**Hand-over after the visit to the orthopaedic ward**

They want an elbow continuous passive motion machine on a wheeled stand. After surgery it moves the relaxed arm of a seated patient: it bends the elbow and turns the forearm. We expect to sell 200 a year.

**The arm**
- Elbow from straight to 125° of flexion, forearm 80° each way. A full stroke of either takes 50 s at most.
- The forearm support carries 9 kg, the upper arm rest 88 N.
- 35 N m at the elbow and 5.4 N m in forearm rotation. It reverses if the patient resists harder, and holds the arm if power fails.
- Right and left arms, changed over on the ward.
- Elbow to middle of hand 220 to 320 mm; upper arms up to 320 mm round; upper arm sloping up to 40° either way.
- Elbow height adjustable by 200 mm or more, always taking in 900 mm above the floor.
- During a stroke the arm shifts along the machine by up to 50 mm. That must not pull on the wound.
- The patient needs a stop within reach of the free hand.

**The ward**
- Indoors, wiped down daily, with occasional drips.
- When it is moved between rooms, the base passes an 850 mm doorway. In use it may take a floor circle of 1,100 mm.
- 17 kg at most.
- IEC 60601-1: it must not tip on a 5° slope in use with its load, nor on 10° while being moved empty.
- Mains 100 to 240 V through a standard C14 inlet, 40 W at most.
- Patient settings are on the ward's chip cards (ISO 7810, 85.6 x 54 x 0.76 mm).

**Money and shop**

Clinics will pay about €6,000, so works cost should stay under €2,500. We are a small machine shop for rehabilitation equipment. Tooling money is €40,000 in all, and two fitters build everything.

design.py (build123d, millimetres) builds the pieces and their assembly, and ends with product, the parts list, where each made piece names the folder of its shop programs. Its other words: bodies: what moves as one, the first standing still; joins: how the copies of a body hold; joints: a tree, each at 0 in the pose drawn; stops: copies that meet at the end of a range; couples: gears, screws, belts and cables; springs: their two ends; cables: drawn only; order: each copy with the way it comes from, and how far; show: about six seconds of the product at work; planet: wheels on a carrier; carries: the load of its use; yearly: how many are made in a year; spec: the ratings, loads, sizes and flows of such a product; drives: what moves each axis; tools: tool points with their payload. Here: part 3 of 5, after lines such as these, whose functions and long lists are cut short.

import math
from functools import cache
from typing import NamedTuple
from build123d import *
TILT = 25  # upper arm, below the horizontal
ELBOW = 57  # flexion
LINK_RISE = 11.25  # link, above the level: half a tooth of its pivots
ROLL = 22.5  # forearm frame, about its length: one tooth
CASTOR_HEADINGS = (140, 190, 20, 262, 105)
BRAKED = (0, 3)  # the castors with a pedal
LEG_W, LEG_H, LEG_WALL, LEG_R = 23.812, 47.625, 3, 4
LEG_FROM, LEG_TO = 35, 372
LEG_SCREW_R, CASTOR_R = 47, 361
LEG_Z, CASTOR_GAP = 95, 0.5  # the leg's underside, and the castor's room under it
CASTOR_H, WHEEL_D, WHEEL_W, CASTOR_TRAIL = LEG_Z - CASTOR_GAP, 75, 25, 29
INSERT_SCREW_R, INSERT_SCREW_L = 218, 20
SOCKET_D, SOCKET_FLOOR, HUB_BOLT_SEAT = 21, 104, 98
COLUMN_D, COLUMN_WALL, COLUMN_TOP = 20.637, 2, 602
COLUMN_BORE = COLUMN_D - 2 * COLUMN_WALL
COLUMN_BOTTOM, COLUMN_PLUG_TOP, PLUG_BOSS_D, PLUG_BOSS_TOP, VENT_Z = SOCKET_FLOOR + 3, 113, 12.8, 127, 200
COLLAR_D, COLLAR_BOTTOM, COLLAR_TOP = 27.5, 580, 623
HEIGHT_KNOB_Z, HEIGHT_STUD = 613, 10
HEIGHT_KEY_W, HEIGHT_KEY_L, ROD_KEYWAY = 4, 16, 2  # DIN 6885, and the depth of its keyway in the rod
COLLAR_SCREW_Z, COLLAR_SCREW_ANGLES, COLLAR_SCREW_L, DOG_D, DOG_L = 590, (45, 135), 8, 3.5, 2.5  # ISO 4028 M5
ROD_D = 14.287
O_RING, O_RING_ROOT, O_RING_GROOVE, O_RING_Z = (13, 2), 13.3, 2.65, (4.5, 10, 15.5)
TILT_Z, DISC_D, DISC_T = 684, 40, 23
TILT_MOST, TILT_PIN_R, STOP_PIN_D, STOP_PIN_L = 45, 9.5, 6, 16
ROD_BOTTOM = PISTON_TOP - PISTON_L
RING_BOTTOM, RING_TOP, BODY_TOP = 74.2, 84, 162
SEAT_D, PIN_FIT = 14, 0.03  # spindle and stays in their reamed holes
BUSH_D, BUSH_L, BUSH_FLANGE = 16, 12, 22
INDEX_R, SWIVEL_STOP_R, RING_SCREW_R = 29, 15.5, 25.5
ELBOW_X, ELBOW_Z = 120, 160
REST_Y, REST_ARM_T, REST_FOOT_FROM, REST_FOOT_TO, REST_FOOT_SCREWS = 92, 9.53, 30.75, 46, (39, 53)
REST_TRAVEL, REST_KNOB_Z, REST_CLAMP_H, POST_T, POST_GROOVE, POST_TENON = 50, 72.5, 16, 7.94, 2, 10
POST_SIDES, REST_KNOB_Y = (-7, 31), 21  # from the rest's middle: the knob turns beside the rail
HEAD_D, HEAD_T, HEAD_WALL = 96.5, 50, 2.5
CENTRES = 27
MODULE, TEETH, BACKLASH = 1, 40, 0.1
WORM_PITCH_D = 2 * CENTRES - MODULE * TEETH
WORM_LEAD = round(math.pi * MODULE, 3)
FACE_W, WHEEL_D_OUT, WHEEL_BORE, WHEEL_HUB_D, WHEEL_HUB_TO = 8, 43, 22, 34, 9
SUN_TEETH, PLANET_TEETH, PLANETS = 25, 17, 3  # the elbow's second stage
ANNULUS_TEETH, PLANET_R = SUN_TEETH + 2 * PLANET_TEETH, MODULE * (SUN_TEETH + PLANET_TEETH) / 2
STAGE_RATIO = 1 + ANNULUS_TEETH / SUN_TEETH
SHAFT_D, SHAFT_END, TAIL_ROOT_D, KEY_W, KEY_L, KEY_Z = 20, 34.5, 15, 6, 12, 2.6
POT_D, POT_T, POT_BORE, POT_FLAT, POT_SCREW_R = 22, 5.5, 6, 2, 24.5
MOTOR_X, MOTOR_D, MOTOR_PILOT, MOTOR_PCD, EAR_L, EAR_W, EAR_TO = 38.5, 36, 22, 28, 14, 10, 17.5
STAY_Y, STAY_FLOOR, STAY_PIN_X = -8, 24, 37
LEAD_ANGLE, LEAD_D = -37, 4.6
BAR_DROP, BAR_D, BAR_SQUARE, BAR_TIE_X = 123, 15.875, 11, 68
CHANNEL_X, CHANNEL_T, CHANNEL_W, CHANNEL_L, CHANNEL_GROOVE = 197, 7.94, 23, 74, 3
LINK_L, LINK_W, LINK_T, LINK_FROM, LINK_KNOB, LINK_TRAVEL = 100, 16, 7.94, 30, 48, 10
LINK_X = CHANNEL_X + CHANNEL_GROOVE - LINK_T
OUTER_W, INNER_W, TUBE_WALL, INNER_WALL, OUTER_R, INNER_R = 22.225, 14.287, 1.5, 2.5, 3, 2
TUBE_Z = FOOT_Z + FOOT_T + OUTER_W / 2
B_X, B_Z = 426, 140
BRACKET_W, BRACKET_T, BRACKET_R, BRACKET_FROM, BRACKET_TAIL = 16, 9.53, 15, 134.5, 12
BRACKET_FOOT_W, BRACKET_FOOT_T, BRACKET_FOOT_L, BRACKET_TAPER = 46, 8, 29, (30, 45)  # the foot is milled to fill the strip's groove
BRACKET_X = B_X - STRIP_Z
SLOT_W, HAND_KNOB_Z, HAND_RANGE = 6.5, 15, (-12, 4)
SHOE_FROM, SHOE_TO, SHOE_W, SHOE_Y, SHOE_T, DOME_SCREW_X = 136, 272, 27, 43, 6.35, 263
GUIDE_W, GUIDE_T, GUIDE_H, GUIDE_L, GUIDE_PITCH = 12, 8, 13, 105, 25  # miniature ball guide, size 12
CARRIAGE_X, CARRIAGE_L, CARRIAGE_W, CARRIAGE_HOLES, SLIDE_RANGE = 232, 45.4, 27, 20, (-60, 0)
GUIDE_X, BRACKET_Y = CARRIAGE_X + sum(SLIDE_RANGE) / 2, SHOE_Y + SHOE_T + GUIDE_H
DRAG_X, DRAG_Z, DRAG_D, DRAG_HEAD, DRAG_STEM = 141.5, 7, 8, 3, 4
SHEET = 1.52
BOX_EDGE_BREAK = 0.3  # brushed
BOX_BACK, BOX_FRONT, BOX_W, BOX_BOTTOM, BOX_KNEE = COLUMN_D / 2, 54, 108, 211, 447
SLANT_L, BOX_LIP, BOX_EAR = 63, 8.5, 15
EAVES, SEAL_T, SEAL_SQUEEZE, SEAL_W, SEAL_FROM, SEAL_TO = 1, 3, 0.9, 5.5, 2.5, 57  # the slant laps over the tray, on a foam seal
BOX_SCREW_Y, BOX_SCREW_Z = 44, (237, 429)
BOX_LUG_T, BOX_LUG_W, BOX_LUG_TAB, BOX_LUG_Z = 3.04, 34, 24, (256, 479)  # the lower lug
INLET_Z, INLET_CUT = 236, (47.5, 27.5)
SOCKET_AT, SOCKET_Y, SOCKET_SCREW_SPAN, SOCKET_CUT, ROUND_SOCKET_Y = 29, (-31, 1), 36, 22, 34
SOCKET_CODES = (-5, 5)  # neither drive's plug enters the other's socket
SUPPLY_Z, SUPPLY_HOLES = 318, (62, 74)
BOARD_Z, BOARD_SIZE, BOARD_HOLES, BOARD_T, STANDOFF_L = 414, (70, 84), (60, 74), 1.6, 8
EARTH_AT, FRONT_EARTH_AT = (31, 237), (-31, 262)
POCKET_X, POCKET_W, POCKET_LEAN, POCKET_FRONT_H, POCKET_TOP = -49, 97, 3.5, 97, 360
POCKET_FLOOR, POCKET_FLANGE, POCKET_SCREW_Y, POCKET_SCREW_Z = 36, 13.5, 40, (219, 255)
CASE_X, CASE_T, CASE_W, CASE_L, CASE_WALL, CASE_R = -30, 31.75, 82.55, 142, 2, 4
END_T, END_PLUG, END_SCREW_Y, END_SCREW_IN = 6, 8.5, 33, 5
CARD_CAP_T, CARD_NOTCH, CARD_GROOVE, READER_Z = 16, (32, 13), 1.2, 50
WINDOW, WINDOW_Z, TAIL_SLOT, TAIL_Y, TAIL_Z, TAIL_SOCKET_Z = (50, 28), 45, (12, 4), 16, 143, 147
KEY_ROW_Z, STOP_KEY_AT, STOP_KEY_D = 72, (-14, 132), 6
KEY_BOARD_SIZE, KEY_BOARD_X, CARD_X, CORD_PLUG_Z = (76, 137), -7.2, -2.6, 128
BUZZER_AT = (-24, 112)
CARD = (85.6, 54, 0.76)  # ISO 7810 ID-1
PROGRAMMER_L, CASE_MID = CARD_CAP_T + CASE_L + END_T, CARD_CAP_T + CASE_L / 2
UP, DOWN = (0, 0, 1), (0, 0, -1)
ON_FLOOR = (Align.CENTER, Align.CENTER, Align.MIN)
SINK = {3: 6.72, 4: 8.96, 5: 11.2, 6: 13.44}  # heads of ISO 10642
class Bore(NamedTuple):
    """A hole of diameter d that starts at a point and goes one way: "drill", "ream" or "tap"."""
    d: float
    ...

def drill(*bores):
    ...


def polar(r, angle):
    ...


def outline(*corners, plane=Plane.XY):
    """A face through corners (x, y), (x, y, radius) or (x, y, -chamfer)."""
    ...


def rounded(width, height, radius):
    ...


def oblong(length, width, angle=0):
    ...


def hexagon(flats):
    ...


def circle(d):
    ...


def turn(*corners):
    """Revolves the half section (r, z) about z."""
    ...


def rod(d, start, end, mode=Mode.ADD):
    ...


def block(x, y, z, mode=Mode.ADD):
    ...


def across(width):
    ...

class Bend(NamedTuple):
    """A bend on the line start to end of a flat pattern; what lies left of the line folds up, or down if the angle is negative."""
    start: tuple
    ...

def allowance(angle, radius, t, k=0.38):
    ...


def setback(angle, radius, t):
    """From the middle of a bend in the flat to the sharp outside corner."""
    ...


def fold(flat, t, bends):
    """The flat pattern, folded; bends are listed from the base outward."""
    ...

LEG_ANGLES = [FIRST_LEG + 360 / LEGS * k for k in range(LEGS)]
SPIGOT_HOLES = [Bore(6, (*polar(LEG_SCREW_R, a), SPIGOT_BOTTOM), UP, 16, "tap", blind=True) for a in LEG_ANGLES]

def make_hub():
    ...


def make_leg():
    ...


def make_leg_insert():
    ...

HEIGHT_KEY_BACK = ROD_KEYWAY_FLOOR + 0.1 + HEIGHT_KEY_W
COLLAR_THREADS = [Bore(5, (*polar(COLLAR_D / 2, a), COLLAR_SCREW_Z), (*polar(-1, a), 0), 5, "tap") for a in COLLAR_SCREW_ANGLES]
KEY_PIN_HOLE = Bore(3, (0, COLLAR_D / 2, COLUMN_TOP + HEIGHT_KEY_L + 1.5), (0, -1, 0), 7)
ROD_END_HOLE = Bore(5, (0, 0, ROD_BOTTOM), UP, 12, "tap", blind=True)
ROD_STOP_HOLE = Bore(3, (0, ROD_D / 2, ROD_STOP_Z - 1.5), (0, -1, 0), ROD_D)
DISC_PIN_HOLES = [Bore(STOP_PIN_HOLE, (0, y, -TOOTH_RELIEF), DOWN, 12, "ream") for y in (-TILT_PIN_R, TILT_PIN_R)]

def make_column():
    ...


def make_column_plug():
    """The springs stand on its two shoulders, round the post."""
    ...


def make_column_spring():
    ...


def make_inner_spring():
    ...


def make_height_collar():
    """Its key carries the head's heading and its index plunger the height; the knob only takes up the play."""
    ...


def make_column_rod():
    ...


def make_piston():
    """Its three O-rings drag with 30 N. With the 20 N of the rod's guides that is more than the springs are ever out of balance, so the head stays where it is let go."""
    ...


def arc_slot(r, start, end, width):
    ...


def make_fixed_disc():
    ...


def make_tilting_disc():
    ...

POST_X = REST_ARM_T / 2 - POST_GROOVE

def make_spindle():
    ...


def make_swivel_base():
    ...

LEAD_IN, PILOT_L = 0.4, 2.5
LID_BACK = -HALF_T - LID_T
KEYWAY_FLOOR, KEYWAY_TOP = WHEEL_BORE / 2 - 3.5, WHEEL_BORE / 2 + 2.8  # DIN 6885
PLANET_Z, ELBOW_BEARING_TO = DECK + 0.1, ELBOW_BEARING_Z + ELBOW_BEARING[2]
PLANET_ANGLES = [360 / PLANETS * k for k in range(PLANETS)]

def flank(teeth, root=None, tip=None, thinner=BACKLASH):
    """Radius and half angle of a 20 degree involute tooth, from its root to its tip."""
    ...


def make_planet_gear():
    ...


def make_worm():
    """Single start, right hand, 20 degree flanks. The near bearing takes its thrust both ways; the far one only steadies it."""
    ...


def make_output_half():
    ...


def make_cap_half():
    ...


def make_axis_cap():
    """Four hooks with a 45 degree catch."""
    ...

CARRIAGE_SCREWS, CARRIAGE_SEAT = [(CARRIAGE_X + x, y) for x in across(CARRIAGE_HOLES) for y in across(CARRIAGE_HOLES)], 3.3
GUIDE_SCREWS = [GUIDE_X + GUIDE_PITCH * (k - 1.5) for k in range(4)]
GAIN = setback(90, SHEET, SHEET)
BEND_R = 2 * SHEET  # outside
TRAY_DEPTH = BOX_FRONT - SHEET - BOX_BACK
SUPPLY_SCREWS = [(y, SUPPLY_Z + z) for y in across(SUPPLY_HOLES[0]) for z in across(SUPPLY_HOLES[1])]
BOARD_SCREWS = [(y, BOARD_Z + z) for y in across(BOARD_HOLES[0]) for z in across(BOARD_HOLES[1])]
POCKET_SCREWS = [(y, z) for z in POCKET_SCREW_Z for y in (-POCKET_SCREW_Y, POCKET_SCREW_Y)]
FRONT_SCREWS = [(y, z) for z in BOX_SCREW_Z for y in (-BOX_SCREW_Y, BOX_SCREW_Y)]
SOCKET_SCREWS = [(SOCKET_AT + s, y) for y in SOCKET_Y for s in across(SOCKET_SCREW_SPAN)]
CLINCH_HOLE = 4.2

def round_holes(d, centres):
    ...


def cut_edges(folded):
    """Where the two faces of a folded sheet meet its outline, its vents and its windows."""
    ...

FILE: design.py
def tray_pattern():
    """x is the product's y, y its z; the sides fold toward the front."""
    side = lambda x: BOX_W / 2 - 2 * GAIN + x - BOX_BACK
    lip = lambda inward: side(BOX_FRONT - SHEET) - 2 * GAIN + inward
    edge = lambda x: BOX_KNEE + BOX_FRONT - x - (SHEET + SEAL_T - SEAL_SQUEEZE) * math.sqrt(2)
    slant = lambda x: (side(x), edge(x))
    bend, corner = allowance(90, SHEET, SHEET), side(BOX_BACK) + GAIN
    back, knuckle = edge(BOX_BACK + SHEET - BOX_EDGE_BREAK), edge(BOX_BACK + BEND_R + 0.2)  # the back meets the seal with its broken edge
    root, low, high = BOX_FRONT - SHEET - BEND_R, BOX_BOTTOM + 5, BOX_KNEE - 3
    ears = [p for z in BOX_SCREW_Z for p in ((lip(BOX_LIP), z - 9), (lip(BOX_EAR), z - 9, 2), (lip(BOX_EAR), z + 9, 2), (lip(BOX_LIP), z + 9))]
    half = [(side(root), BOX_BOTTOM), (side(root), low), (lip(BOX_LIP), low), *ears, (lip(BOX_LIP), high), (side(root), high), slant(root), slant(BOX_BACK + BEND_R + 0.2),
            (corner - bend / 2 - 0.2, knuckle), (corner - bend / 2 - 0.2, back)]
    with BuildSketch() as flat:
        add(outline(*half, *[(-p[0], *p[1:]) for p in half[::-1]]))
        add(round_holes(3.4, SUPPLY_SCREWS + POCKET_SCREWS) + round_holes(4, [EARTH_AT]), mode=Mode.SUBTRACT)
        add(round_holes(CLINCH_HOLE, BOARD_SCREWS + [(math.copysign(lip(BOX_W / 2 - BOX_SCREW_Y), y), z) for y, z in FRONT_SCREWS]), mode=Mode.SUBTRACT)
        with Locations(*[(0, z) for z in BOX_LUG_Z]):
            Rectangle(BOX_LUG_TAB + 0.3, BOX_LUG_T + 0.3, mode=Mode.SUBTRACT)
        with Locations((side(BOX_FRONT - 22), BOARD_Z - 24)):
            with GridLocations(0, 8, 1, 7):
                SlotOverall(20, 3, mode=Mode.SUBTRACT)  # vents on the far side
    lines = [(corner, BOX_BOTTOM, knuckle), (lip(0) + GAIN, low, high)]
    return flat.sketch, [b for x, z0, z1 in lines for b in (Bend((x, z1), (x, z0), 90, SHEET), Bend((-x, z0), (-x, z1), 90, SHEET))]


def make_box_tray():
    flat, bends = tray_pattern()
    in_bend_relief = lambda e: e.length < 6 and (e.center().Y > BOX_KNEE or abs(e.center().Z - (TRAY_DEPTH - BEND_R)) < 0.01)
    with BuildPart() as tray:
        add(fold(flat, SHEET, bends))
        chamfer([e for e in cut_edges(tray.part) if not in_bend_relief(e)], BOX_EDGE_BREAK)
    return tray.part


def front_pattern():
    """x is the product's -y, y its z; floor and slant fold toward the column. The floor goes between the tray's sides; front and slant cover its edges."""
    w, wide, knee_gain = BOX_W / 2 - SHEET - 0.3, BOX_W / 2 + EAVES, setback(45, SHEET, SHEET)
    slant = lambda s: BOX_KNEE - 2 * knee_gain + s
    floor = lambda depth: BOX_BOTTOM + 2 * GAIN - depth
    back = floor(BOX_FRONT - BOX_BACK - BEND_R - 0.3)
    notch = slant((BOX_FRONT - BOX_BACK - 0.3) * math.sqrt(2) - SHEET)  # round the column
    half = [(w, back), (w, BOX_BOTTOM + 5), (wide, BOX_BOTTOM + 5, 1), (wide, slant(SLANT_L), 2), (9, slant(SLANT_L)), (6, notch)]
    with BuildSketch() as flat:
        add(outline(*half, *[(-p[0], *p[1:]) for p in half[::-1]]))
        add(round_holes(3.4, FRONT_SCREWS) + round_holes(4, [FRONT_EARTH_AT]) + round_holes(CLINCH_HOLE, [(-y, slant(s)) for s, y in SOCKET_SCREWS]) + round_holes(12.2, [(-ROUND_SOCKET_Y, slant(SOCKET_AT))]), mode=Mode.SUBTRACT)
        with Locations((0, INLET_Z)):
            RectangleRounded(*INLET_CUT, 1, mode=Mode.SUBTRACT)  # IEC 60320 C14 inlet
        with Locations(*[(-y, slant(SOCKET_AT)) for y in SOCKET_Y]):
            RectangleRounded(SOCKET_CUT, SOCKET_CUT, 1, mode=Mode.SUBTRACT)
        with Locations((0, floor(22))):
            with GridLocations(9, 0, 9, 1):
                SlotOverall(20, 3, 90, mode=Mode.SUBTRACT)  # air inlet
    return flat.sketch, [Bend((-wide, BOX_KNEE - knee_gain), (wide, BOX_KNEE - knee_gain), 45, SHEET), Bend((w, BOX_BOTTOM + GAIN), (-w, BOX_BOTTOM + GAIN), 90, SHEET)]


def make_box_front():
    flat, bends = front_pattern()
    with BuildPart() as front:
        add(fold(flat, SHEET, bends))
        chamfer(cut_edges(front.part), BOX_EDGE_BREAK)
    return front.part


def seal_flat():
    """Stuck under the slant; the edges of the tray's back and sides press 30 % into it. x runs up the slant."""
    w = BOX_W / 2 + EAVES
    half = [(SEAL_TO, w), (SEAL_FROM, w), (SEAL_FROM, w - SEAL_W), (SEAL_TO - SEAL_W, w - SEAL_W, 2)]
    return outline(*half, *[(p[0], -p[1], *p[2:]) for p in half[::-1]])


def make_box_seal():
    with BuildPart() as seal:
        extrude(seal_flat(), SEAL_T, UP)
    return seal.part


def pocket_pattern():
    """x is the product's y, y runs up the leaning front wall; cheeks and floor fold toward the box."""
    def cheek(x, z):
        p = Vector(x - POCKET_X, z - BOX_BOTTOM).rotate(Axis.Z, -POCKET_LEAN)
        return POCKET_W / 2 - 2 * GAIN + p.X, p.Y

    flange = lambda inward: BOX_BACK - 2 * GAIN + inward
    flip = lambda p: (-p[0], *p[1:])
    corner, bend_w = POCKET_W / 2 - GAIN, allowance(90, SHEET, SHEET)
    floor_gain = setback(90 - POCKET_LEAN, SHEET, SHEET)
    inner, outer, low, tip = corner - bend_w / 2, corner + bend_w / 2, 4.5, 2 * floor_gain - POCKET_FLOOR
    top = BOX_BACK - BEND_R
    half = [(inner - 1, tip, 3), (inner - 1, low), (outer + 1, low), cheek(POCKET_X + 5, BOX_BOTTOM), cheek(flange(POCKET_FLANGE), BOX_BOTTOM),
            (*cheek(flange(POCKET_FLANGE), POCKET_TOP), 3), cheek(top, POCKET_TOP), (outer, POCKET_FRONT_H)]
    nuts = [cheek(flange(POCKET_W / 2 - POCKET_SCREW_Y), z) for z in POCKET_SCREW_Z]
    with BuildSketch() as flat:
        add(outline(*half, *map(flip, half[::-1])))
        add(round_holes(CLINCH_HOLE, nuts + [flip(p) for p in nuts]), mode=Mode.SUBTRACT)
    right = [((corner, POCKET_FRONT_H), (corner, low)), (cheek(BOX_BACK - GAIN, POCKET_TOP), cheek(BOX_BACK - GAIN, BOX_BOTTOM))]
    bends = [b for p, q in right for b in (Bend(p, q, 90, SHEET), Bend(flip(q), flip(p), 90, SHEET))]
    return flat.sketch, [*bends, Bend((inner - 1, floor_gain), (1 - inner, floor_gain), 90 - POCKET_LEAN, SHEET)]


def make_pocket():
    flat, bends = pocket_pattern()
    with BuildPart() as pocket:
        add(fold(flat, SHEET, bends))
    return pocket.part


def box_lug_flat():
    """It forks the column, and its tab goes through the tray's back."""
    fork, tab, w = COLUMN_D / 2 + 0.03, BOX_LUG_TAB / 2, BOX_LUG_W / 2
    half = [(-3, fork + 3.5, 1), (BOX_BACK, w), (BOX_BACK, tab), (BOX_BACK + BOX_LUG_T, tab)]
    with BuildSketch() as flat:
        add(outline(*half, *[(p[0], -p[1], *p[2:]) for p in half[::-1]]))
        with Locations((-fork, 0)):
            SlotCenterToCenter(2 * fork, 2 * fork, mode=Mode.SUBTRACT)
    return flat.sketch


def make_box_lug():
    with BuildPart() as lug:
        extrude(box_lug_flat(), BOX_LUG_T, UP)
    return lug.part


def make_motor_board():
    with BuildPart() as board:
        with BuildSketch():
            Rectangle(*BOARD_SIZE)
            with GridLocations(*BOARD_HOLES, 2, 2):
                Circle(1.6, mode=Mode.SUBTRACT)
        extrude(amount=BOARD_T)
    return board.part


# ================================================================ programmer: z from the card's end to the cord's, keys toward -x
CASE_SCREWS = [(y, z) for z in (CARD_CAP_T + END_SCREW_IN, PROGRAMMER_L - END_T - END_SCREW_IN) for y in (-END_SCREW_Y, END_SCREW_Y)]
CASE_HOLES = [Bore(3.2, (CASE_T / 2, y, z), (-1, 0, 0), CASE_WALL) for y, z in CASE_SCREWS]
SOUND_HOLES = [Bore(2.5, (CASE_T / 2, BUZZER_AT[0] + y, BUZZER_AT[1] + z), (-1, 0, 0), CASE_WALL) for y, z in [(0, 0), *(polar(4.5, a) for a in range(0, 360, 60))]]
STOP_KEY_HOLE = Bore(STOP_KEY_D + 0.6, (-CASE_T / 2, *STOP_KEY_AT), (1, 0, 0), CASE_WALL)
GLAND_HOLE = Bore(12.4, (2.5, 0, 0), UP, END_T)


def case_windows():
    return [Pos(0, WINDOW_Z) * rounded(*WINDOW, 1.7), Pos(TAIL_Y, TAIL_Z) * rounded(*TAIL_SLOT, 1.7)]


def make_programmer_case():
    with BuildPart() as case:
        with BuildSketch(Plane.XY.offset(CARD_CAP_T)):
            RectangleRounded(CASE_T, CASE_W, CASE_R)
            RectangleRounded(CASE_T - 2 * CASE_WALL, CASE_W - 2 * CASE_WALL, CASE_R - CASE_WALL, mode=Mode.SUBTRACT)
        extrude(amount=CASE_L)
        for window in case_windows():
            extrude(Plane.YZ.offset(-CASE_T / 2) * window, CASE_WALL, (1, 0, 0), mode=Mode.SUBTRACT)
        drill(*CASE_HOLES, *SOUND_HOLES, STOP_KEY_HOLE)
    return case.part


def end_cap(t):
    """The outer face lies on z = 0; the plug has a slot for the board's end."""
    with BuildPart() as cap:
        with BuildSketch():
            RectangleRounded(CASE_T + 1, CASE_W + 1, CASE_R + 0.5)
        extrude(amount=t)
        chamfer(cap.faces().sort_by(Axis.Z)[0].edges(), 1.5)
        with BuildSketch(Plane.XY.offset(t)):
            RectangleRounded(CASE_T - 2 * CASE_WALL - 0.3, CASE_W - 2 * CASE_WALL - 0.3, CASE_R - CASE_WALL)
        extrude(amount=END_PLUG)
        chamfer(cap.faces().sort_by(Axis.Z)[-1].edges(), 0.6)
        block((KEY_BOARD_X - 0.15, KEY_BOARD_X + BOARD_T + 0.15), across(CASE_W), (t + (CASE_L - KEY_BOARD_SIZE[1]) / 2 - 0.15, t + END_PLUG), Mode.SUBTRACT)
        block(across(CASE_T), across(CARD[1] + 2), (t, t + END_PLUG), Mode.SUBTRACT)
        drill(*[Bore(2.3, (CASE_T / 2 - CASE_WALL, y, t + END_SCREW_IN), (-1, 0, 0), 10) for y in (-END_SCREW_Y, END_SCREW_Y)])
    return cap.part


def make_card_cap():
    """Two grooved rails lead the card to the reader. Its end stands free between two horns, where thumb and finger take it."""
    groove, funnel, edge = CARD_GROOVE / 2, 1.5, CARD[1] / 2
    with BuildPart() as cap:
        add(end_cap(CARD_CAP_T))
        rails = CARD_X - 2.6, CARD_X + 2.6
        for side in (-1, 1):
            block(rails, sorted((side * (edge - 4), side * (edge + 3))), (CARD_CAP_T, READER_Z - 0.5))
        block((CARD_X + groove, rails[1]), across(CARD[1]), (CARD_CAP_T, READER_Z - 0.5))
        half = [(groove + funnel, 0), (groove, 2 * funnel), (groove, READER_Z)]
        extrude(outline(*[(CARD_X + x, z) for x, z in half], *[(CARD_X - x, z) for x, z in half[::-1]], plane=Plane.XZ), edge + 0.3, both=True, mode=Mode.SUBTRACT)
        extrude(Plane.YZ * rounded(CARD_NOTCH[0], 2 * CARD_NOTCH[1], 8), CASE_T, both=True, mode=Mode.SUBTRACT)
    return cap.part


def make_cord_cap():
    with BuildPart() as cap:
        add(end_cap(END_T))
        drill(GLAND_HOLE)
    return cap.part


def make_programmer_board():
    with BuildPart() as board:
        Box(*KEY_BOARD_SIZE, BOARD_T, align=ON_FLOOR)
    return board.part


# ================================================================ standard parts
def shank(d, length, top=0):
    return (d / 2, top), (d / 2, -length, -0.1 * d), (0, -length)


def key_socket(af, top, depth):
    extrude(Pos(0, 0, top) * hexagon(af), depth, DOWN, mode=Mode.SUBTRACT)


@cache
def cap_screw(d, length):
    head, key = {3: (5.5, 2.5), 5: (8.5, 4), 6: (10, 5), 10: (16, 8)}[d]
    with BuildPart() as screw:
        turn((0, d), (head / 2, d, -0.1 * d), (head / 2, 0), *shank(d, length))
        key_socket(key, d, 0.55 * d)
    return screw.part


@cache
def button_screw(d, length):
    head, key = {3: (5.7, 2), 4: (7.6, 2.5), 5: (9.5, 3), 6: (10.5, 4), 8: (14, 5)}[d]
    with BuildPart() as screw:
        turn((0, 0.55 * d), (0.42 * head, 0.55 * d, 0.42 * d), (head / 2, 0), *shank(d, length))
        key_socket(key, 0.55 * d, 0.35 * d)
    return screw.part


@cache
def sunk_screw(d, length):
    with BuildPart() as screw:
        turn((0, 0), (SINK[d] / 2, 0), *shank(d, length, (d - SINK[d]) / 2))
        key_socket({4: 2.5, 5: 3, 6: 4}[d], 0, 0.4 * d)
    return screw.part


@cache
def set_screw(d, length):
    with BuildPart() as screw:
        turn((0, 0), *shank(d, length))
        key_socket(d / 2, 0, length / 2)
    return screw.part


@cache
def tapping_screw(length):
    with BuildPart() as screw:
        turn((0, 2.4), (2.75, 2.4, 1.2), (2.75, 0), (1.45, 0), (1.45, 1.5 - length), (0.3, -length), (0, -length))
        for angle in (0, 90):
            with Locations(Pos(0, 0, 2.4) * Rot(0, 0, angle)):
                Box(3, 0.7, 2.6, mode=Mode.SUBTRACT)
    return screw.part


@cache
def nut(d, af, height):
    with BuildPart() as part:
        extrude(hexagon(af), height)
        drill(Bore(d, (0, 0, 0), UP, height))
    return part.part


def make_dome_nut():
    with BuildPart() as part:
        extrude(hexagon(8), 4)
        turn((0, 4), (3.8, 4), (3.8, 10, 3.7), (0, 10))
        drill(Bore(5, (0, 0, 0), UP, 7))
    return part.part


@cache
def ring(bore, outside, low, high, inner_edge=0, outer_edge=0):
    corners = [(bore / 2, low, -inner_edge), (outside / 2, low, -outer_edge), (outside / 2, high, -outer_edge), (bore / 2, high, -inner_edge)]
    with BuildPart() as part:
        turn(*[c if c[2] else c[:2] for c in corners])
    return part.part


@cache
def pin(d, length, bore=0):
    with BuildPart() as part:
        turn((bore / 2, 0), (d / 2, 0, -0.08 * d), (d / 2, length, -0.08 * d), (bore / 2, length))
    return part.part


def spring_pin(d, length):
    return pin(d, length, 0.6 * d)


def inner_ring(bearing):
    return ring(bearing[0], bearing[3], 0, bearing[2], inner_edge=0.3)


def outer_ring(bearing):
    return ring(bearing[3] + 0.5, bearing[1], 0, bearing[2], outer_edge=0.3)


def make_clinch_nut():
    with BuildPart() as part:
        turn((1.5, -0.9), (CLINCH_HOLE / 2, -0.9), (CLINCH_HOLE / 2, 0), (3.15, 0), (3.15, 1.5), (1.5, 1.5))
    return part.part


def make_flanged_bush():
    with BuildPart() as bush:
        turn((SEAT_D / 2 + 0.03, 0), (BUSH_FLANGE / 2, 0), (BUSH_FLANGE / 2, 1), (BUSH_D / 2, 1), (BUSH_D / 2, BUSH_L, -0.4), (SEAT_D / 2 + 0.03, BUSH_L))
    return bush.part


def make_key():
    with BuildPart() as key:
        extrude(oblong(KEY_L, KEY_W), KEY_W)
    return key.part


def make_height_key():
    with BuildPart() as key:
        Box(HEIGHT_KEY_W, HEIGHT_KEY_W, HEIGHT_KEY_L, align=ON_FLOOR)
    return key.part


def make_worm_wheel():
    """Throated: each gap follows the worm's thread round the worm's axis."""
    tip, throat, half = WHEEL_D_OUT / 2, WORM_PITCH_D / 2 - MODULE, FACE_W / 2

    def section(a):
        crowned = flank(TEETH, tip=tip - 0.2, thinner=BACKLASH * (1 + (a / 22) ** 2))
        left, right = ([Vector(polar(x, 90 + s * (180 / TEETH - angle))) for x, angle in crowned] for s in (-1, 1))
        wire = Wire([Edge.make_spline(left), Edge.make_line(left[-1], right[-1]), Edge.make_spline(right[::-1]), Edge.make_line(right[0], left[0])])
        return Pos(WORM_LEAD * a / 360, 0, 0) * wire.rotate(Axis((0, CENTRES, 0), (1, 0, 0)), a)

    gap = Solid.make_loft([section(a) for a in range(-44, 45, 22)])
    with BuildPart() as wheel:
        turn((WHEEL_BORE / 2, -half), (tip, -half), (tip, half), (WHEEL_HUB_D / 2, half), (WHEEL_HUB_D / 2, WHEEL_HUB_TO, -0.5), (WHEEL_BORE / 2, WHEEL_HUB_TO, -0.5))
        Torus(CENTRES, throat, mode=Mode.SUBTRACT)
        with PolarLocations(0, TEETH, 180 / TEETH):
            add(gap, mode=Mode.SUBTRACT)
        block((0, KEYWAY_TOP), across(KEY_W), (-half, WHEEL_HUB_TO), Mode.SUBTRACT)
    return wheel.part


def make_o_ring():
    with BuildPart() as seal:
        Torus(sum(O_RING) / 2, O_RING[1] / 2)
    return seal.part


def make_dog_screw():
    end = DOG_L - COLLAR_SCREW_L
    with BuildPart() as screw:
        turn((0, 0), (2.5, 0), (2.5, end, -0.4), (DOG_D / 2, end), (DOG_D / 2, -COLLAR_SCREW_L, -0.2), (0, -COLLAR_SCREW_L))
        key_socket(2.5, 0, 3)
    return screw.part


def guide_section(play=0):
    w, waist = GUIDE_W / 2 + play, GUIDE_W / 2 - 1 + play
    half = [(w, -play), (w, 3.6), (waist, 4.6), (waist, 5.4), (w, 6.4), (w, GUIDE_T + play)]
    return outline(*half, *[(-y, z) for y, z in half[::-1]], plane=Plane.YZ)


def make_guide_rail():
    with BuildPart() as rail:
        extrude(guide_section(), GUIDE_L / 2, both=True)
        drill(*[Bore(4, (x - GUIDE_X, 0, 0), UP, 5.5) for x in GUIDE_SCREWS])
    return rail.part


def make_guide_carriage():
    with BuildPart() as carriage:
        block(across(CARRIAGE_L - 13), across(CARRIAGE_W), (3, GUIDE_H))
        block(across(CARRIAGE_L), across(CARRIAGE_W - 0.8), (3, GUIDE_H - 0.5))  # end caps
        extrude(guide_section(0.15), CARRIAGE_L / 2, both=True, mode=Mode.SUBTRACT)
        drill(*[Bore(3, (x - CARRIAGE_X, y, GUIDE_H), DOWN, 3.5) for x, y in CARRIAGE_SCREWS])
    return carriage.part


@cache
def hole_plug(d, depth):
    """Pressed into a bore."""
    r = d / 2 + 0.045
    with BuildPart() as plug:
        turn((0, 0.9), (r + 1.2, 0.9, 0.6), (r + 1.2, 0), (r, 0), (r, -depth, -0.4), (r - 1, -depth), (r - 1, 0), (0, 0))
    return plug.part


def make_tube_plug():
    with BuildPart() as plug:
        extrude(rounded(OUTER_W, OUTER_W, OUTER_R), 2.5)
        extrude(rounded(*[OUTER_W - 2 * TUBE_WALL + 0.06] * 2, OUTER_R - TUBE_WALL), -6)
        block(across(15), across(15), (-6, 0), Mode.SUBTRACT)
    return plug.part


@cache
def wing_knob(stud):
    with BuildPart() as knob:
        extrude(outline((-6, 2), (6, 2), (13, 7, 3), (13, 15, 3), (-13, 15, 3), (-13, 7, 3), plane=Plane.XZ), 3, both=True)
        turn((0, 14), (4.5, 14, 2), (6, 0), *shank(6, stud))
    return knob.part


CLAMP_WASHER = 4
CLAMP_STUD = 2 * DISC_T + CLAMP_WASHER


def make_clamping_stud():
    with BuildPart() as stud:
        turn((0, 6), (6.5, 6), (6.5, 0), *shank(8, CLAMP_STUD))
    return stud.part


def make_clamping_lever():
    with BuildPart() as lever:
        turn((0, 26), (8.2, 26, 1.5), (9.25, 6), (0, 6))
        extrude(outline((0, 13.5), (63, 31.5, 3), (63, 39, 3), (0, 23), plane=Plane.XZ), 5.5, both=True)
    return lever.part


PLUNGER_THREAD, PLUNGER_HEX, PLUNGER_STROKE, PLUNGER_GAP = 15, 5, 4, 0.5


def make_plunger_body():
    with BuildPart() as body:
        rod(8, (0, 0, 0), (0, 0, -PLUNGER_THREAD))
        extrude(hexagon(10), PLUNGER_HEX)
        drill(Bore(4.06, (0, 0, PLUNGER_HEX), DOWN, PLUNGER_HEX + PLUNGER_THREAD))
    return body.part


def make_plunger_knob():
    low, tip = PLUNGER_HEX, -PLUNGER_THREAD - PLUNGER_STROKE
    with BuildPart() as knob:
        turn((0, low + 18), (9.5, low + 18, 1.5), (9.5, low + 13.5), (5.5, low + 11, 3), (5.6, low), (1.98, low), (1.98, tip, -0.3), (0, tip))
    return knob.part


AXLE = (CASTOR_TRAIL, 0, WHEEL_D / 2 - CASTOR_H)
CASTOR_STEM, FORK_GAP = 25, 29


def make_castor_stem():
    with BuildPart() as stem:
        turn((0, CASTOR_STEM), (5, CASTOR_STEM, -1), (5, 0), (13, 0), (19, -2.5, 2), (19, -5), (6, -5), (6, -12.4), (8.5, -12.4), (8.5, -14), (0, -14))
    return stem.part


def make_castor_fork():
    x, _, z = AXLE
    with BuildPart() as fork:
        turn((0, -5.1), (21.5, -5.1, 2), (21.5, -10), (17, -20), (0, -20))
        extrude(outline((-16, -12.3), (26, -12.3, 4), (x + 9, z + 2, 8), (x + 1, z - 14, 8), (x - 14, z + 8), plane=Plane.XZ), FORK_GAP / 2 + 2.5, both=True)
        block((-25, 50), across(FORK_GAP), (-CASTOR_H, -14.5), Mode.SUBTRACT)
        drill(Bore(18, (0, 0, -12.3), DOWN, 5), Bore(12.2, (0, 0, 0), DOWN, 15))
        rod(8, (x, -FORK_GAP / 2 - 6, z), (x, FORK_GAP / 2 + 6, z))
        for side in (-1, 1):
            rod(39, (x, side * (WHEEL_W / 2 + 0.3), z), (x, side * (FORK_GAP / 2 - 0.5), z))  # thread guard
            extrude(Plane((x, side * (FORK_GAP / 2 + 2.5), z), z_dir=(0, side, 0)) * hexagon(11), 3)
    return fork.part


def make_castor_tyre():
    r, w = WHEEL_D / 2, WHEEL_W / 2
    tread = [p for z in (-5, 0, 5) for p in ((r, z - 0.6), (r - 0.8, z), (r, z + 0.6))]
    with BuildPart() as tyre:
        turn((r - 7, -w), (r, -w, 5), *tread, (r, w, 5), (r - 7, w))
    return tyre.part


def make_castor_centre():
    r, w = WHEEL_D / 2 - 7, WHEEL_W / 2
    with BuildPart() as centre:
        turn((4.05, -w), (20, -w), (22, 2.5 - w), (r - 2, 2.5 - w), (r, -w), (r, w), (r - 2, w - 2.5), (22, w - 2.5), (20, w), (4.05, w))
    return centre.part


def make_castor_pedal():
    with BuildPart() as pedal:
        extrude(outline((23, -12.3), (42, -12.3), (48, -20), (56, -20, 2), (52, -10), (55, -1, 2), (46, -0.6, 2), (40, -7), (23, -9.5), plane=Plane.XZ), 9, both=True)
    return pedal.part


GEARBOX_L, MOTOR_L = 39.5, 57


def make_gearbox():
    with BuildPart() as box:
        turn((0, -GEARBOX_L), (MOTOR_D / 2, -GEARBOX_L, -0.4), (MOTOR_D / 2, 0, -0.4), (MOTOR_PILOT / 2 - 0.02, 0), (MOTOR_PILOT / 2 - 0.02, PILOT_L), (4.1, PILOT_L), (4.1, -7), (0, -7))
        drill(*[Bore(3, (*polar(MOTOR_PCD / 2, a), 0), DOWN, 7) for a in range(0, 360, 90)])
    return box.part


def make_motor():
    end = -GEARBOX_L - MOTOR_L
    with BuildPart() as motor:
        turn((0, end - 2), (5.7, end - 2), (5.7, end), (MOTOR_D / 2 - 0.1, end, 1), (MOTOR_D / 2 - 0.1, -GEARBOX_L), (0, -GEARBOX_L))
        for y in (-11.8, 11.8):
            block(across(3.2), (y - 0.25, y + 0.25), (end - 6, end))  # terminals
    return motor.part


def make_motor_shaft():
    with BuildPart() as shaft:
        turn((0, -7), (3.995, -7), (3.995, 20, -0.4), (0, 20))
        block((3, 5), across(8), (5, 20), Mode.SUBTRACT)
    return shaft.part


POT_ROTOR_D, POT_LUG_T, POT_TAGS = 10, 1.5, (-4.5, -1.5, 1.5, 4.5)


def make_pot_body():
    """Its two lugs are slotted, so that it can be turned to the zero."""
    with BuildPart() as body:
        turn((POT_ROTOR_D / 2 + 0.05, 0), (POT_D / 2, 0), (POT_D / 2, -POT_T, 0.8), (POT_ROTOR_D / 2 + 0.05, -POT_T))
        with BuildSketch():
            RectangleRounded(2 * POT_SCREW_R + 7, 13, 4)
            Circle(POT_D / 2 - 1, mode=Mode.SUBTRACT)
            add([arc_slot(POT_SCREW_R, a - 6, a + 6, 3.2) for a in (180, 360)], mode=Mode.SUBTRACT)
        extrude(amount=-POT_LUG_T)
        for x in POT_TAGS:
            block((x - 0.8, x + 0.8), (-15, -9), (-2, -1.5))
    return body.part


def make_pot_shaft():
    """Hollow, with a flat; it grips the output shaft's stub."""
    with BuildPart() as shaft:
        rod(POT_ROTOR_D, (0, 0, -0.2), (0, 0, -POT_T))
        extrude(circle(POT_BORE - 0.02) - Pos(POT_FLAT + POT_BORE / 2, 0) * Face.make_rect(POT_BORE, POT_BORE), POT_T, DOWN, mode=Mode.SUBTRACT)
    return shaft.part


def make_lead_bush():
    inside, outside = HEAD_D / 2 - HEAD_WALL - 0.3, HEAD_D / 2
    with BuildPart() as bush:
        turn((LEAD_D / 2, inside - 2), (5.5, inside - 2), (5.5, inside), (4.5, inside), (4.5, outside), (6, outside), (5, outside + 11, 1), (LEAD_D / 2, outside + 11))
    return bush.part


def make_lead_socket():
    with BuildPart() as socket:
        Box(6, 14, 6, align=ON_FLOOR)
        block((-2, 2), across(12), (2, 6), Mode.SUBTRACT)
        block((2, 3), across(3), (3, 6), Mode.SUBTRACT)  # keyway
    return socket.part


def make_supply():
    with BuildPart() as supply:
        block(across(82), (-32.5, 49.5), (0, 30))
        block(across(82), (-49.5, 0), (0, 1.5))
        block((-24, 24), (-47.5, -32.5), (0, 17))
        for k in range(5):
            rod(6.6, (9.5 * (k - 2), -41, 17), (9.5 * (k - 2), -41, 19.5))  # terminals
        with Locations((0, 8.5, 30)):
            with GridLocations(10, 10, 6, 6):
                Cylinder(3, 2, mode=Mode.SUBTRACT)
        drill(*[Bore(3, (y, z - SUPPLY_Z, 0), UP, 2.6) for y, z in SUPPLY_SCREWS])
    return supply.part


INLET_X = -13.5


def make_inlet():
    w, h = INLET_CUT
    with BuildPart() as inlet:
        extrude(rounded(w + 4, h + 3.5, 2), 3)
        extrude(rounded(w - 0.2, h - 0.2, 1.5), -22)
        for side in (-1, 1):
            extrude(outline((side * (h / 2 - 1), -SHEET), (side * (h / 2 + 0.5), -SHEET), (side * (h / 2 - 1), -10), plane=Plane.YZ), 6, both=True)  # snaps
        block((INLET_X - 8.2, INLET_X + 8.2), across(23.5), (-14, 3), Mode.SUBTRACT)
        block((-3, 4), across(22), (2.4, 3), Mode.SUBTRACT)  # fuse drawer
        block((8, 20), across(20), (-2, 3), Mode.SUBTRACT)
        for y in (-7, 0, 7):
            block((INLET_X - 2.4, INLET_X + 2.4), (y - 0.4, y + 0.4), (-30, -22))  # tabs
    return inlet.part


def make_rocker():
    with BuildPart() as rocker:
        extrude(outline((-9.8, -2), (9.8, -2), (9.8, 6.5), (0, 4), (-9.8, 3.5), plane=Plane.YZ.offset(14)), 5.8, both=True)
    return rocker.part


def make_cord_connector():
    with BuildPart() as plug:
        block(across(16.44), across(23.54), (-14, 3))
        with BuildSketch(Plane.XY.offset(3)):
            RectangleRounded(19, 26, 3)
        with BuildSketch(Plane.XY.offset(20)):
            RectangleRounded(18, 24, 4)
        with BuildSketch(Plane.XY.offset(30)):
            RectangleRounded(14, 16, 5)
        loft(ruled=True)
        turn((0, 29), (4.6, 29), (4.2, 50), (0, 50))
        for k in range(3):
            rod(14 - k, (0, 0, 33 + 5.5 * k), (0, 0, 36 + 5.5 * k))
    return plug.part


def make_mains_plug():
    with BuildPart() as plug:
        turn((0, 0), (5, 0), (7, 22), (17, 30, 3), (18.5, 55), (0, 55))
        for x in (-9.5, 9.5):
            rod(4.8, (x, 0, 55), (x, 0, 74))
    return plug.part


def make_motor_socket(code):
    """A rib at code admits only the plug that has its groove there."""
    with BuildPart() as socket:
        extrude(rounded(SOCKET_SCREW_SPAN + 9, 28, 4), 3)
        extrude(rounded(27, 26, 3), 23)
        extrude(rounded(SOCKET_CUT - 1, SOCKET_CUT - 1, 2), -7)
        for y in (-14.5, 13):  # the latch
            extrude(outline((-5, 8, 3), (17, 6, 2), (19, 13, 2), (4, 22.5), (-5, 22.5), plane=Plane.XZ.offset(-y)), 1.5, (0, 1, 0))
        rod(7, (0, -15.3, 13), (0, 15.3, 13))
        block(across(21), across(21), (14, 23), Mode.SUBTRACT)
        block((-10.5, -8.7), (code - 1.3, code + 1.3), (14, 23))
        drill(*[Bore(3.4, (x, 0, 0), UP, 3) for x in across(SOCKET_SCREW_SPAN)])
    return socket.part


def make_motor_plug(code):
    with BuildPart() as plug:
        extrude(Pos(0, 0, 23) * rounded(28, 27, 4), 38, UP, taper=2)
        block(across(21), across(21), (14, 23))
        block((-10.5, -8.5), (code - 1.5, code + 1.5), (14, 23), Mode.SUBTRACT)
        extrude(Pos(0, 0, 61) * hexagon(20), 7, UP)
        turn((0, 68), (9, 68), (8, 79, 3), (0, 79))
    return plug.part


def make_round_socket():
    with BuildPart() as socket:
        turn((0, -9), (6, -9), (6, 0), (7.5, 0), (7.5, 1.5), (6, 1.5), (6, 7), (4.5, 7), (4.5, 1), (0, 1))
    return socket.part


def make_round_plug():
    with BuildPart() as plug:
        turn((0, 1), (4.5, 1), (4.5, 7), (7.5, 7), (7.5, 14), (6, 14), (6, 30), (4, 36), (0, 36))
    return plug.part


GUARD_R, GUARD_FROM, GLAND_THREAD = 22, 24, 10


def make_spiral_gland():
    bend = Axis((0, GUARD_R, GUARD_FROM), (-1, 0, 0))
    with BuildPart() as gland:
        extrude(hexagon(15), 11, UP)
        turn((0, -GLAND_THREAD), (6, -GLAND_THREAD), (6, 11), (7, 11), (6, GUARD_FROM - 3), (3.5, GUARD_FROM - 3), (3.5, GUARD_FROM), (0, GUARD_FROM))
        rod(LEAD_D + 0.2, (0, 0, -GLAND_THREAD), (0, 0, GUARD_FROM), Mode.SUBTRACT)
        revolve(Pos(0, 0, GUARD_FROM) * (circle(7) - circle(LEAD_D + 0.2)), bend, 85)
        for k in range(6):
            add((Pos(0, 0, GUARD_FROM) * ring(6.2, 11 - 0.25 * k, -1.4, 1.4)).rotate(bend, 7 + 14 * k))
    return gland.part


def make_keypad():
    """Four parameter keys, menu, plus, minus and start, and a hole for the stop key; it lies on z = 0."""
    stop = (-STOP_KEY_AT[0], STOP_KEY_AT[1])
    keys = [*[(x, KEY_ROW_Z) for x in (-24, -8, 8, 24)], (0, 92), (-14, 112), (14, 112), (-stop[0], stop[1])]
    with BuildPart() as pad:
        extrude(Pos(0, CASE_MID) * rounded(CASE_W - 10, CASE_L - 10, 4) - case_windows()[0] - Pos(stop) * circle(STOP_KEY_HOLE.d), 0.6, UP)
        with BuildSketch(Plane.XY.offset(0.6)):
            with Locations(*keys):
                Ellipse(6.5, 4.5)
        extrude(amount=0.6)
    return pad.part


def make_stop_switch():
    with BuildPart() as switch:
        Box(7, 7, 3.5, align=ON_FLOOR)
        rod(3, (0, 0, 0), (0, 0, 6.2))
    return switch.part


def make_stop_key():
    """Pushed onto the switch from outside, through the case."""
    face = KEY_BOARD_X + CASE_T / 2 + 1.6
    with BuildPart() as key:
        turn((1.49, 4.5), (STOP_KEY_D / 2, 4.5, -0.4), (STOP_KEY_D / 2, face), (8, face), (8, face + 1.5, 1), (0, face + 1.5), (0, 6.2), (1.49, 6.2))
    return key.part


def make_display():
    with BuildPart() as display:
        Box(WINDOW[0] + 8, WINDOW[1] + 12, 6.3, align=ON_FLOOR)
    return display.part


def make_card_reader():
    gap = CARD_X - KEY_BOARD_X - BOARD_T
    with BuildPart() as reader:
        block(across(CARD[1] + 7), (READER_Z, CARD[0] + 4), (0, 5.5))
        block(across(CARD[1] + 0.1), (READER_Z, CARD[0] + 0.5), (gap - CARD[2] / 2 + 0.02, gap + CARD[2] / 2 - 0.02), Mode.SUBTRACT)
        extrude(outline((READER_Z, gap - 1.5), (READER_Z + 4, gap), (READER_Z, gap + 1.5), plane=Plane.YZ), CARD[1] / 2 + 0.5, both=True, mode=Mode.SUBTRACT)  # funnel
    return reader.part


def make_card():
    with BuildPart() as card:
        extrude(Pos(0, CARD[0] / 2 + 0.5) * rounded(CARD[1], CARD[0], 3.2), CARD[2] / 2, both=True)
    return card.part


CLIP_SPAN = 21

def make_lead_clip():
    with BuildPart() as clip:
        extrude(oblong(CLIP_SPAN + LEAD_D + 2.4, LEAD_D + 2.4), 5, both=True)
        rod(7, (0, -4.5, 0), (0, 4.5, 0))
        drill(Bore(3, (0, -4.5, 0), (0, 1, 0), 9), *[Bore(LEAD_D, (x, 0, -5), UP, 10) for x in across(CLIP_SPAN)])
    return clip.part


TIED_LEAD = BAR_D / 2 + LEAD_D / 2 + 0.1


def tie_loop(grow):
    """Round the lower bar and, at +x, the lead."""
    big, small = BAR_D / 2 + grow, LEAD_D / 2 + 0.1 + grow
    angle = math.degrees(math.acos((big - small) / TIED_LEAD))
    (a, b), (c, d) = polar(big, angle), polar(small, angle)
    with BuildSketch() as loop:
        with BuildLine():
            CenterArc((0, 0), big, angle, 360 - 2 * angle)
            CenterArc((TIED_LEAD, 0), small, -angle, 2 * angle)
            for side in (-1, 1):
                Line((a, side * b), (TIED_LEAD + c, side * d))
        make_face()
    return loop.sketch


def make_cable_tie():
    with BuildPart() as tie:
        extrude(tie_loop(1.2) - tie_loop(0), 1.8, both=True)
        block(across(6.4), (BAR_D / 2 + 0.3, BAR_D / 2 + 4.9), across(6.2))  # head
    return tie.part


def make_lead_tie():
    with BuildPart() as tie:
        extrude(oblong(2 * LEAD_D + 2.2, LEAD_D + 2) - oblong(2 * LEAD_D + 0.2, LEAD_D), 5, both=True)
    return tie.part


def on(origin, z=UP, x=None):
    return Plane(origin, x_dir=x, z_dir=z).location


def into(bore, proud=0):
    """Where a screw sits whose shank enters this hole."""
    return on(Vector(bore.at) - Vector(bore.way) * proud, -Vector(bore.way))


def through(bore, length):
    """Where a pin of that length sits in the middle of this hole."""
    return on(Vector(bore.at) + Vector(bore.way) * ((bore.depth - length) / 2), bore.way)


X, Y, Z = Vector(1, 0, 0), Vector(0, 1, 0), Vector(0, 0, 1)
LEG_FRAMES = [Rot(0, 0, a) * Pos(0, 0, LEG_Z) for a in LEG_ANGLES]
INSERT_SCREWS = [f * on((INSERT_SCREW_R, 0, 0), DOWN) for f in LEG_FRAMES]
CASTORS = [Pos(*polar(CASTOR_R, a), CASTOR_H) * Rot(0, 0, heading) for a, heading in zip(LEG_ANGLES, CASTOR_HEADINGS)]
HEAD = Pos(0, -DISC_T, TILT_Z) * Rot(0, TILT, 0)
FIXED_DISC = on((0, -DISC_T / 2, TILT_Z), -Y, -Z)
TILTING_DISC = HEAD * on((0, DISC_T / 2, 0), Y, Z)
TILT_CLAMP = on((0, DISC_T / 2, TILT_Z), Y, -Z)
PLUNGER_SEAT = HEAD * on((-INDEX_R, 0, RING_BOTTOM - PLUNGER_GAP - PLUNGER_THREAD), DOWN)
REST_ARM = HEAD * on((-REST_ARM_T / 2, 0, 0), X, Y)
REST = HEAD * Pos(0, REST_Y, 0)
REST_CLAMP = REST * on((POST_X + POST_T, REST_KNOB_Y, REST_KNOB_Z), X, Y)
HEIGHT_KNOB = on((ROD_D / 2 + HEIGHT_STUD, 0, HEIGHT_KNOB_Z), X, (0, 0.8, 0.6))
HEIGHT_PLUNGER = on((0, -(ROD_D / 2 + PLUNGER_GAP + PLUNGER_THREAD), HEIGHT_KNOB_Z), -Y)
COLLAR_SCREWS = [into(b, COLUMN_BORE / 2 + 0.1 + COLLAR_SCREW_L - COLLAR_D / 2) for b in COLLAR_THREADS]
FOREARM = HEAD * Pos(ELBOW_X, 0, ELBOW_Z) * Rot(0, -ELBOW, 0)
LINK = FOREARM * Pos(0, 0, -BAR_DROP) * Rot(LINK_RISE, 0, 0)
FOOT = LINK * Pos(0, LINK_L, 0) * Rot(ROLL - LINK_RISE, 0, 0)
LOWER_PIVOT, UPPER_PIVOT = LINK * on((CHANNEL_X + CHANNEL_T, 0, 0), X), FOOT * on((LINK_X, 0, 0), -X)
BAR_TIE = FOREARM * Pos(BAR_TIE_X, 0, -BAR_DROP) * Rot(25, 0, 0) * on((0, 0, 0), X, -Z)
TUBE = FOOT * Pos(0, 0, TUBE_Z)
HAND = FOOT * Pos(0, STAY_Y, B_Z)
SHOE = HAND * on((0, SHOE_Y, 0), Y, X)
BRACKET = HAND * on((0, BRACKET_Y + BRACKET_T, 0), -Y, X)
HAND_CLAMP = HAND * on((BRACKET_X - BRACKET_FOOT_T, 0, -HAND_KNOB_Z), -X, Y)
DRAG = HAND * on((DRAG_X, SHOE_Y + SHOE_T, DRAG_Z), Y)
DRIVES = [HEAD * on((ELBOW_X, 0, ELBOW_Z), Y, -X), HAND * on((B_X, 0, 0), -X, -Z)]
KEY_ANGLES = (180 - ELBOW, 90)  # of each output shaft in its drive
OUTPUTS = [drive * Rot(0, 0, a) for drive, a in zip(DRIVES, KEY_ANGLES)]
WHEEL_ANGLES = (STAGE_RATIO * KEY_ANGLES[0], KEY_ANGLES[1])
WHEELS = [drive * Rot(0, 0, a) for drive, a in zip(DRIVES, WHEEL_ANGLES)]
PLANET_FRAMES = [DRIVES[0] * Rot(0, 0, a) * Pos(PLANET_R, 0, PLANET_Z) * Rot(0, 0, -a * ANNULUS_TEETH / PLANET_TEETH) for a in (KEY_ANGLES[0] + step for step in PLANET_ANGLES)]
WORM_AXES = [drive * on((0, CENTRES, 0), X, -Z) for drive in DRIVES]
WORMS = [axis * Rot(0, 0, TEETH * (a - 90)) for axis, a in zip(WORM_AXES, WHEEL_ANGLES)]
FACING_WORM = on((0, 0, MOTOR_X), -Z, X)
TRAY = on((BOX_BACK, 0, 0), X, Y)
FRONT = on((BOX_FRONT, 0, 0), -X, -Y)
EARTHS = [TRAY * Pos(*EARTH_AT), FRONT * Pos(*FRONT_EARTH_AT)]
SLANT = Pos(BOX_FRONT, 0, BOX_KNEE) * Rot(0, 45, 0)
SOCKETS = [SLANT * Pos(-SOCKET_AT, y, 0) for y in SOCKET_Y]
ROUND_SOCKET = SLANT * Pos(-SOCKET_AT, ROUND_SOCKET_Y, 0)
INLET = on((BOX_FRONT, 0, INLET_Z), X, Y)
POCKET = Pos(POCKET_X, 0, BOX_BOTTOM) * Rot(0, -POCKET_LEAN, 0) * on((0, 0, 0), X, Y)
PROGRAMMER = Pos(CASE_X, 0, BOX_BOTTOM + SHEET)
GLAND = PROGRAMMER * Pos(GLAND_HOLE.at[0], 0, PROGRAMMER_L) * Rot(0, 0, -18)
STOP_KEY = PROGRAMMER * on((KEY_BOARD_X, *STOP_KEY_AT), -X)
CLIP = Pos(90, -35, 626)
TIES = [on((76, -42.6, 302), (-0.65, 0, 0.76), Y), on((230, -33.6, 390), Z, Y)]
MAINS_PLUG = on((215, 395, 18.5), (0.25, 1, 0), (1, -0.25, 0))

if __name__ == "__main__":
    leg, insert, box_lug, clinch, bush, dome_nut = make_leg(), make_leg_insert(), make_box_lug(), make_clinch_nut(), make_flanged_bush(), make_dome_nut()
    stem, fork, tyre, centre, pedal = make_castor_stem(), make_castor_fork(), make_castor_tyre(), make_castor_centre(), make_castor_pedal()
    wheel, worm, key, planet, dog_screw, o_ring = make_worm_wheel(), make_worm(), make_key(), make_planet_gear(), make_dog_screw(), make_o_ring()
    output_half, cap_half, axis_cap, lead_bush, lead_socket = make_output_half(), make_cap_half(), make_axis_cap(), make_lead_bush(), make_lead_socket()
    gearbox, motor, motor_shaft, pot_body, pot_shaft = make_gearbox(), make_motor(), make_motor_shaft(), make_pot_body(), make_pot_shaft()
    tapping, tie = tapping_screw(9.5), make_lead_tie()
    plunger_body, plunger_knob = make_plunger_body(), make_plunger_knob()
    pot = Pos(0, 0, LID_BACK)

    assembly = Compound(children=[
        Location() * make_hub(),  # Hub-1
        *[f * leg for f in LEG_FRAMES],  # Leg
        *[into(b, LEG_WALL) * cap_screw(6, 16) for b in SPIGOT_HOLES],  # Leg screw
        *[f * Pos(LEG_TO, 0, 0) * insert for f in LEG_FRAMES],  # Leg insert
        *[place * button_screw(5, INSERT_SCREW_L) for place in INSERT_SCREWS],  # Insert screw
        *[c * stem for c in CASTORS],  # Castor stem
        *[c * fork for c in CASTORS],  # Castor fork
        *[c * on(AXLE, Y) * tyre for c in CASTORS],  # Castor tyre
        *[c * on(AXLE, Y) * centre for c in CASTORS],  # Castor centre
        *[CASTORS[k] * pedal for k in BRAKED],  # Castor pedal
        Location() * make_column(),  # Column-1
        Location() * make_column_plug(),  # Column plug-1
        Pos(0, 0, COLUMN_PLUG_TOP) * make_column_spring(),  # Column spring-1
        Pos(0, 0, PLUG_BOSS_TOP) * make_inner_spring(),  # Inner spring-1
        on((0, 0, HUB_BOLT_SEAT), DOWN) * cap_screw(10, 20),  # Column bolt-1
        Location() * make_height_collar(),  # Height collar-1
        *[place * dog_screw for place in COLLAR_SCREWS],  # Collar screw
        Pos(0, HEIGHT_KEY_BACK - HEIGHT_KEY_W / 2, COLUMN_TOP) * make_height_key(),  # Height key-1
        on(KEY_PIN_HOLE.at, -Y) * spring_pin(3, 6),  # Key pin-1
        HEIGHT_KNOB * wing_knob(HEIGHT_STUD),  # Height knob-1
        Location() * make_column_rod(),  # Column rod-1
        through(ROD_STOP_HOLE, 16) * spring_pin(3, 16),  # Rod stop pin-1
        Pos(0, 0, ROD_BOTTOM) * make_piston(),  # Piston-1
        *[Pos(0, 0, ROD_BOTTOM + z) * o_ring for z in O_RING_Z],  # Piston ring
        on((0, 0, ROD_BOTTOM), DOWN) * ring(5.3, 15, 0, 1.2),  # Piston washer-1
        into(ROD_END_HOLE, 1.2) * button_screw(5, 10),  # Piston screw-1
        FIXED_DISC * make_fixed_disc(),  # Fixed disc-1
        TILTING_DISC * make_tilting_disc(),  # Tilting disc-1
        *[TILTING_DISC * into(b, 1 - b.depth) * pin(STOP_PIN_D, STOP_PIN_L) for b in DISC_PIN_HOLES],  # Tilt stop pin
        TILT_CLAMP * ring(8.4, 21, 0, CLAMP_WASHER),  # Tilt washer-1
        TILT_CLAMP * Pos(0, 0, CLAMP_WASHER) * make_clamping_stud(),  # Tilt stud-1
        TILT_CLAMP * Pos(0, 0, CLAMP_WASHER) * make_clamping_lever(),  # Tilt lever-1

        TRAY * make_box_tray(),  # Box tray-1
        FRONT * make_box_front(),  # Box front-1
        SLANT * on((0, 0, -SHEET), DOWN, -X) * make_box_seal(),  # Box seal-1
        POCKET * make_pocket(),  # Pocket-1
        *[Pos(0, 0, z - BOX_LUG_T / 2) * box_lug for z in BOX_LUG_Z],  # Box lug
        *[FRONT * Pos(*p, 2 * SHEET) * clinch for p in FRONT_SCREWS],  # Tray nut
        *[FRONT * on((*p, 0), DOWN) * button_screw(3, 6) for p in FRONT_SCREWS],  # Front screw
        *[TRAY * on((*p, -SHEET), DOWN) * clinch for p in POCKET_SCREWS],  # Pocket nut
        *[TRAY * Pos(*p, SHEET) * button_screw(3, 6) for p in POCKET_SCREWS],  # Pocket screw
        TRAY * Pos(0, SUPPLY_Z, SHEET) * make_supply(),  # Supply-1
        *[TRAY * on((*p, 0), DOWN) * ring(3.2, 7, 0, 0.5) for p in SUPPLY_SCREWS],  # Supply washer
        *[TRAY * on((*p, -0.5), DOWN) * button_screw(3, 4) for p in SUPPLY_SCREWS],  # Supply screw
        *[TRAY * Pos(*p, 0) * ring(3, CLINCH_HOLE, 0, STANDOFF_L) for p in BOARD_SCREWS],  # Standoff
        TRAY * Pos(0, BOARD_Z, STANDOFF_L) * make_motor_board(),  # Motor board-1
        *[TRAY * Pos(*p, STANDOFF_L + BOARD_T) * button_screw(3, 6) for p in BOARD_SCREWS],  # Board screw
        *[e * pin(4, 12) for e in EARTHS],  # Earth stud
        *[e * Pos(0, 0, SHEET) * ring(4.3, 8, 0, 0.8) for e in EARTHS],  # Earth terminal
        *[e * Pos(0, 0, SHEET + 0.8) * nut(4, 7, 5) for e in EARTHS],  # Earth nut
        INLET * make_inlet(),  # Inlet-1
        INLET * make_rocker(),  # Rocker-1
        INLET * Pos(INLET_X, 0, 0) * make_cord_connector(),  # Cord connector-1
        MAINS_PLUG * make_mains_plug(),  # Mains plug-1
        SOCKETS[0] * make_motor_socket(SOCKET_CODES[0]),  # Motor socket-1
        SOCKETS[1] * make_motor_socket(SOCKET_CODES[1]),  # Motor socket B-1
        *[SLANT * on((-s, y, -SHEET), DOWN) * clinch for s, y in SOCKET_SCREWS],  # Socket nut
        *[SLANT * Pos(-s, y, 3) * button_screw(3, 8) for s, y in SOCKET_SCREWS],  # Socket screw
        SOCKETS[0] * make_motor_plug(SOCKET_CODES[0]),  # Motor plug-1
        SOCKETS[1] * make_motor_plug(SOCKET_CODES[1]),  # Motor plug B-1
        ROUND_SOCKET * make_round_socket(),  # Programmer socket-1
        ROUND_SOCKET * on((0, 0, -SHEET), DOWN) * nut(12, 15, 2.5),  # Programmer socket nut-1
        ROUND_SOCKET * make_round_plug(),  # Programmer plug-1
        CLIP * make_lead_clip(),  # Lead clip-1
        CLIP * on((0, -4.5, 0), -Y) * button_screw(3, 8),  # Clip screw-1
        *[t * tie for t in TIES],  # Lead tie

        PROGRAMMER * make_programmer_case(),  # Programmer case-1
        PROGRAMMER * make_card_cap(),  # Card cap-1
        PROGRAMMER * on((0, 0, PROGRAMMER_L), DOWN, X) * make_cord_cap(),  # Cord cap-1
        *[PROGRAMMER * into(b) * tapping for b in CASE_HOLES],  # Case screw
        PROGRAMMER * on((KEY_BOARD_X, 0, CASE_MID), X, Y) * make_programmer_board(),  # Programmer board-1
        PROGRAMMER * on((KEY_BOARD_X, 0, WINDOW_Z), -X, Y) * make_display(),  # Display-1
        PROGRAMMER * on((KEY_BOARD_X + BOARD_T, 0, 0), X, Y) * make_card_reader(),  # Card reader-1
        PROGRAMMER * on((CARD_X, 0, 0), X, Y) * make_card(),  # Chip card-1
        PROGRAMMER * on((-CASE_T / 2, 0, 0), -X, -Y) * make_keypad(),  # Keypad-1
        STOP_KEY * make_stop_switch(),  # Stop switch-1
        STOP_KEY * make_stop_key(),  # Stop key-1
        GLAND * make_spiral_gland(),  # Spiral gland-1
        PROGRAMMER * on((GLAND_HOLE.at[0], 0, PROGRAMMER_L - END_T), DOWN, Y) * nut(12, 15, 3),  # Gland nut-1

        HEAD * make_spindle(),  # Spindle-1
        HEAD * make_swivel_base(),  # Swivel base-1
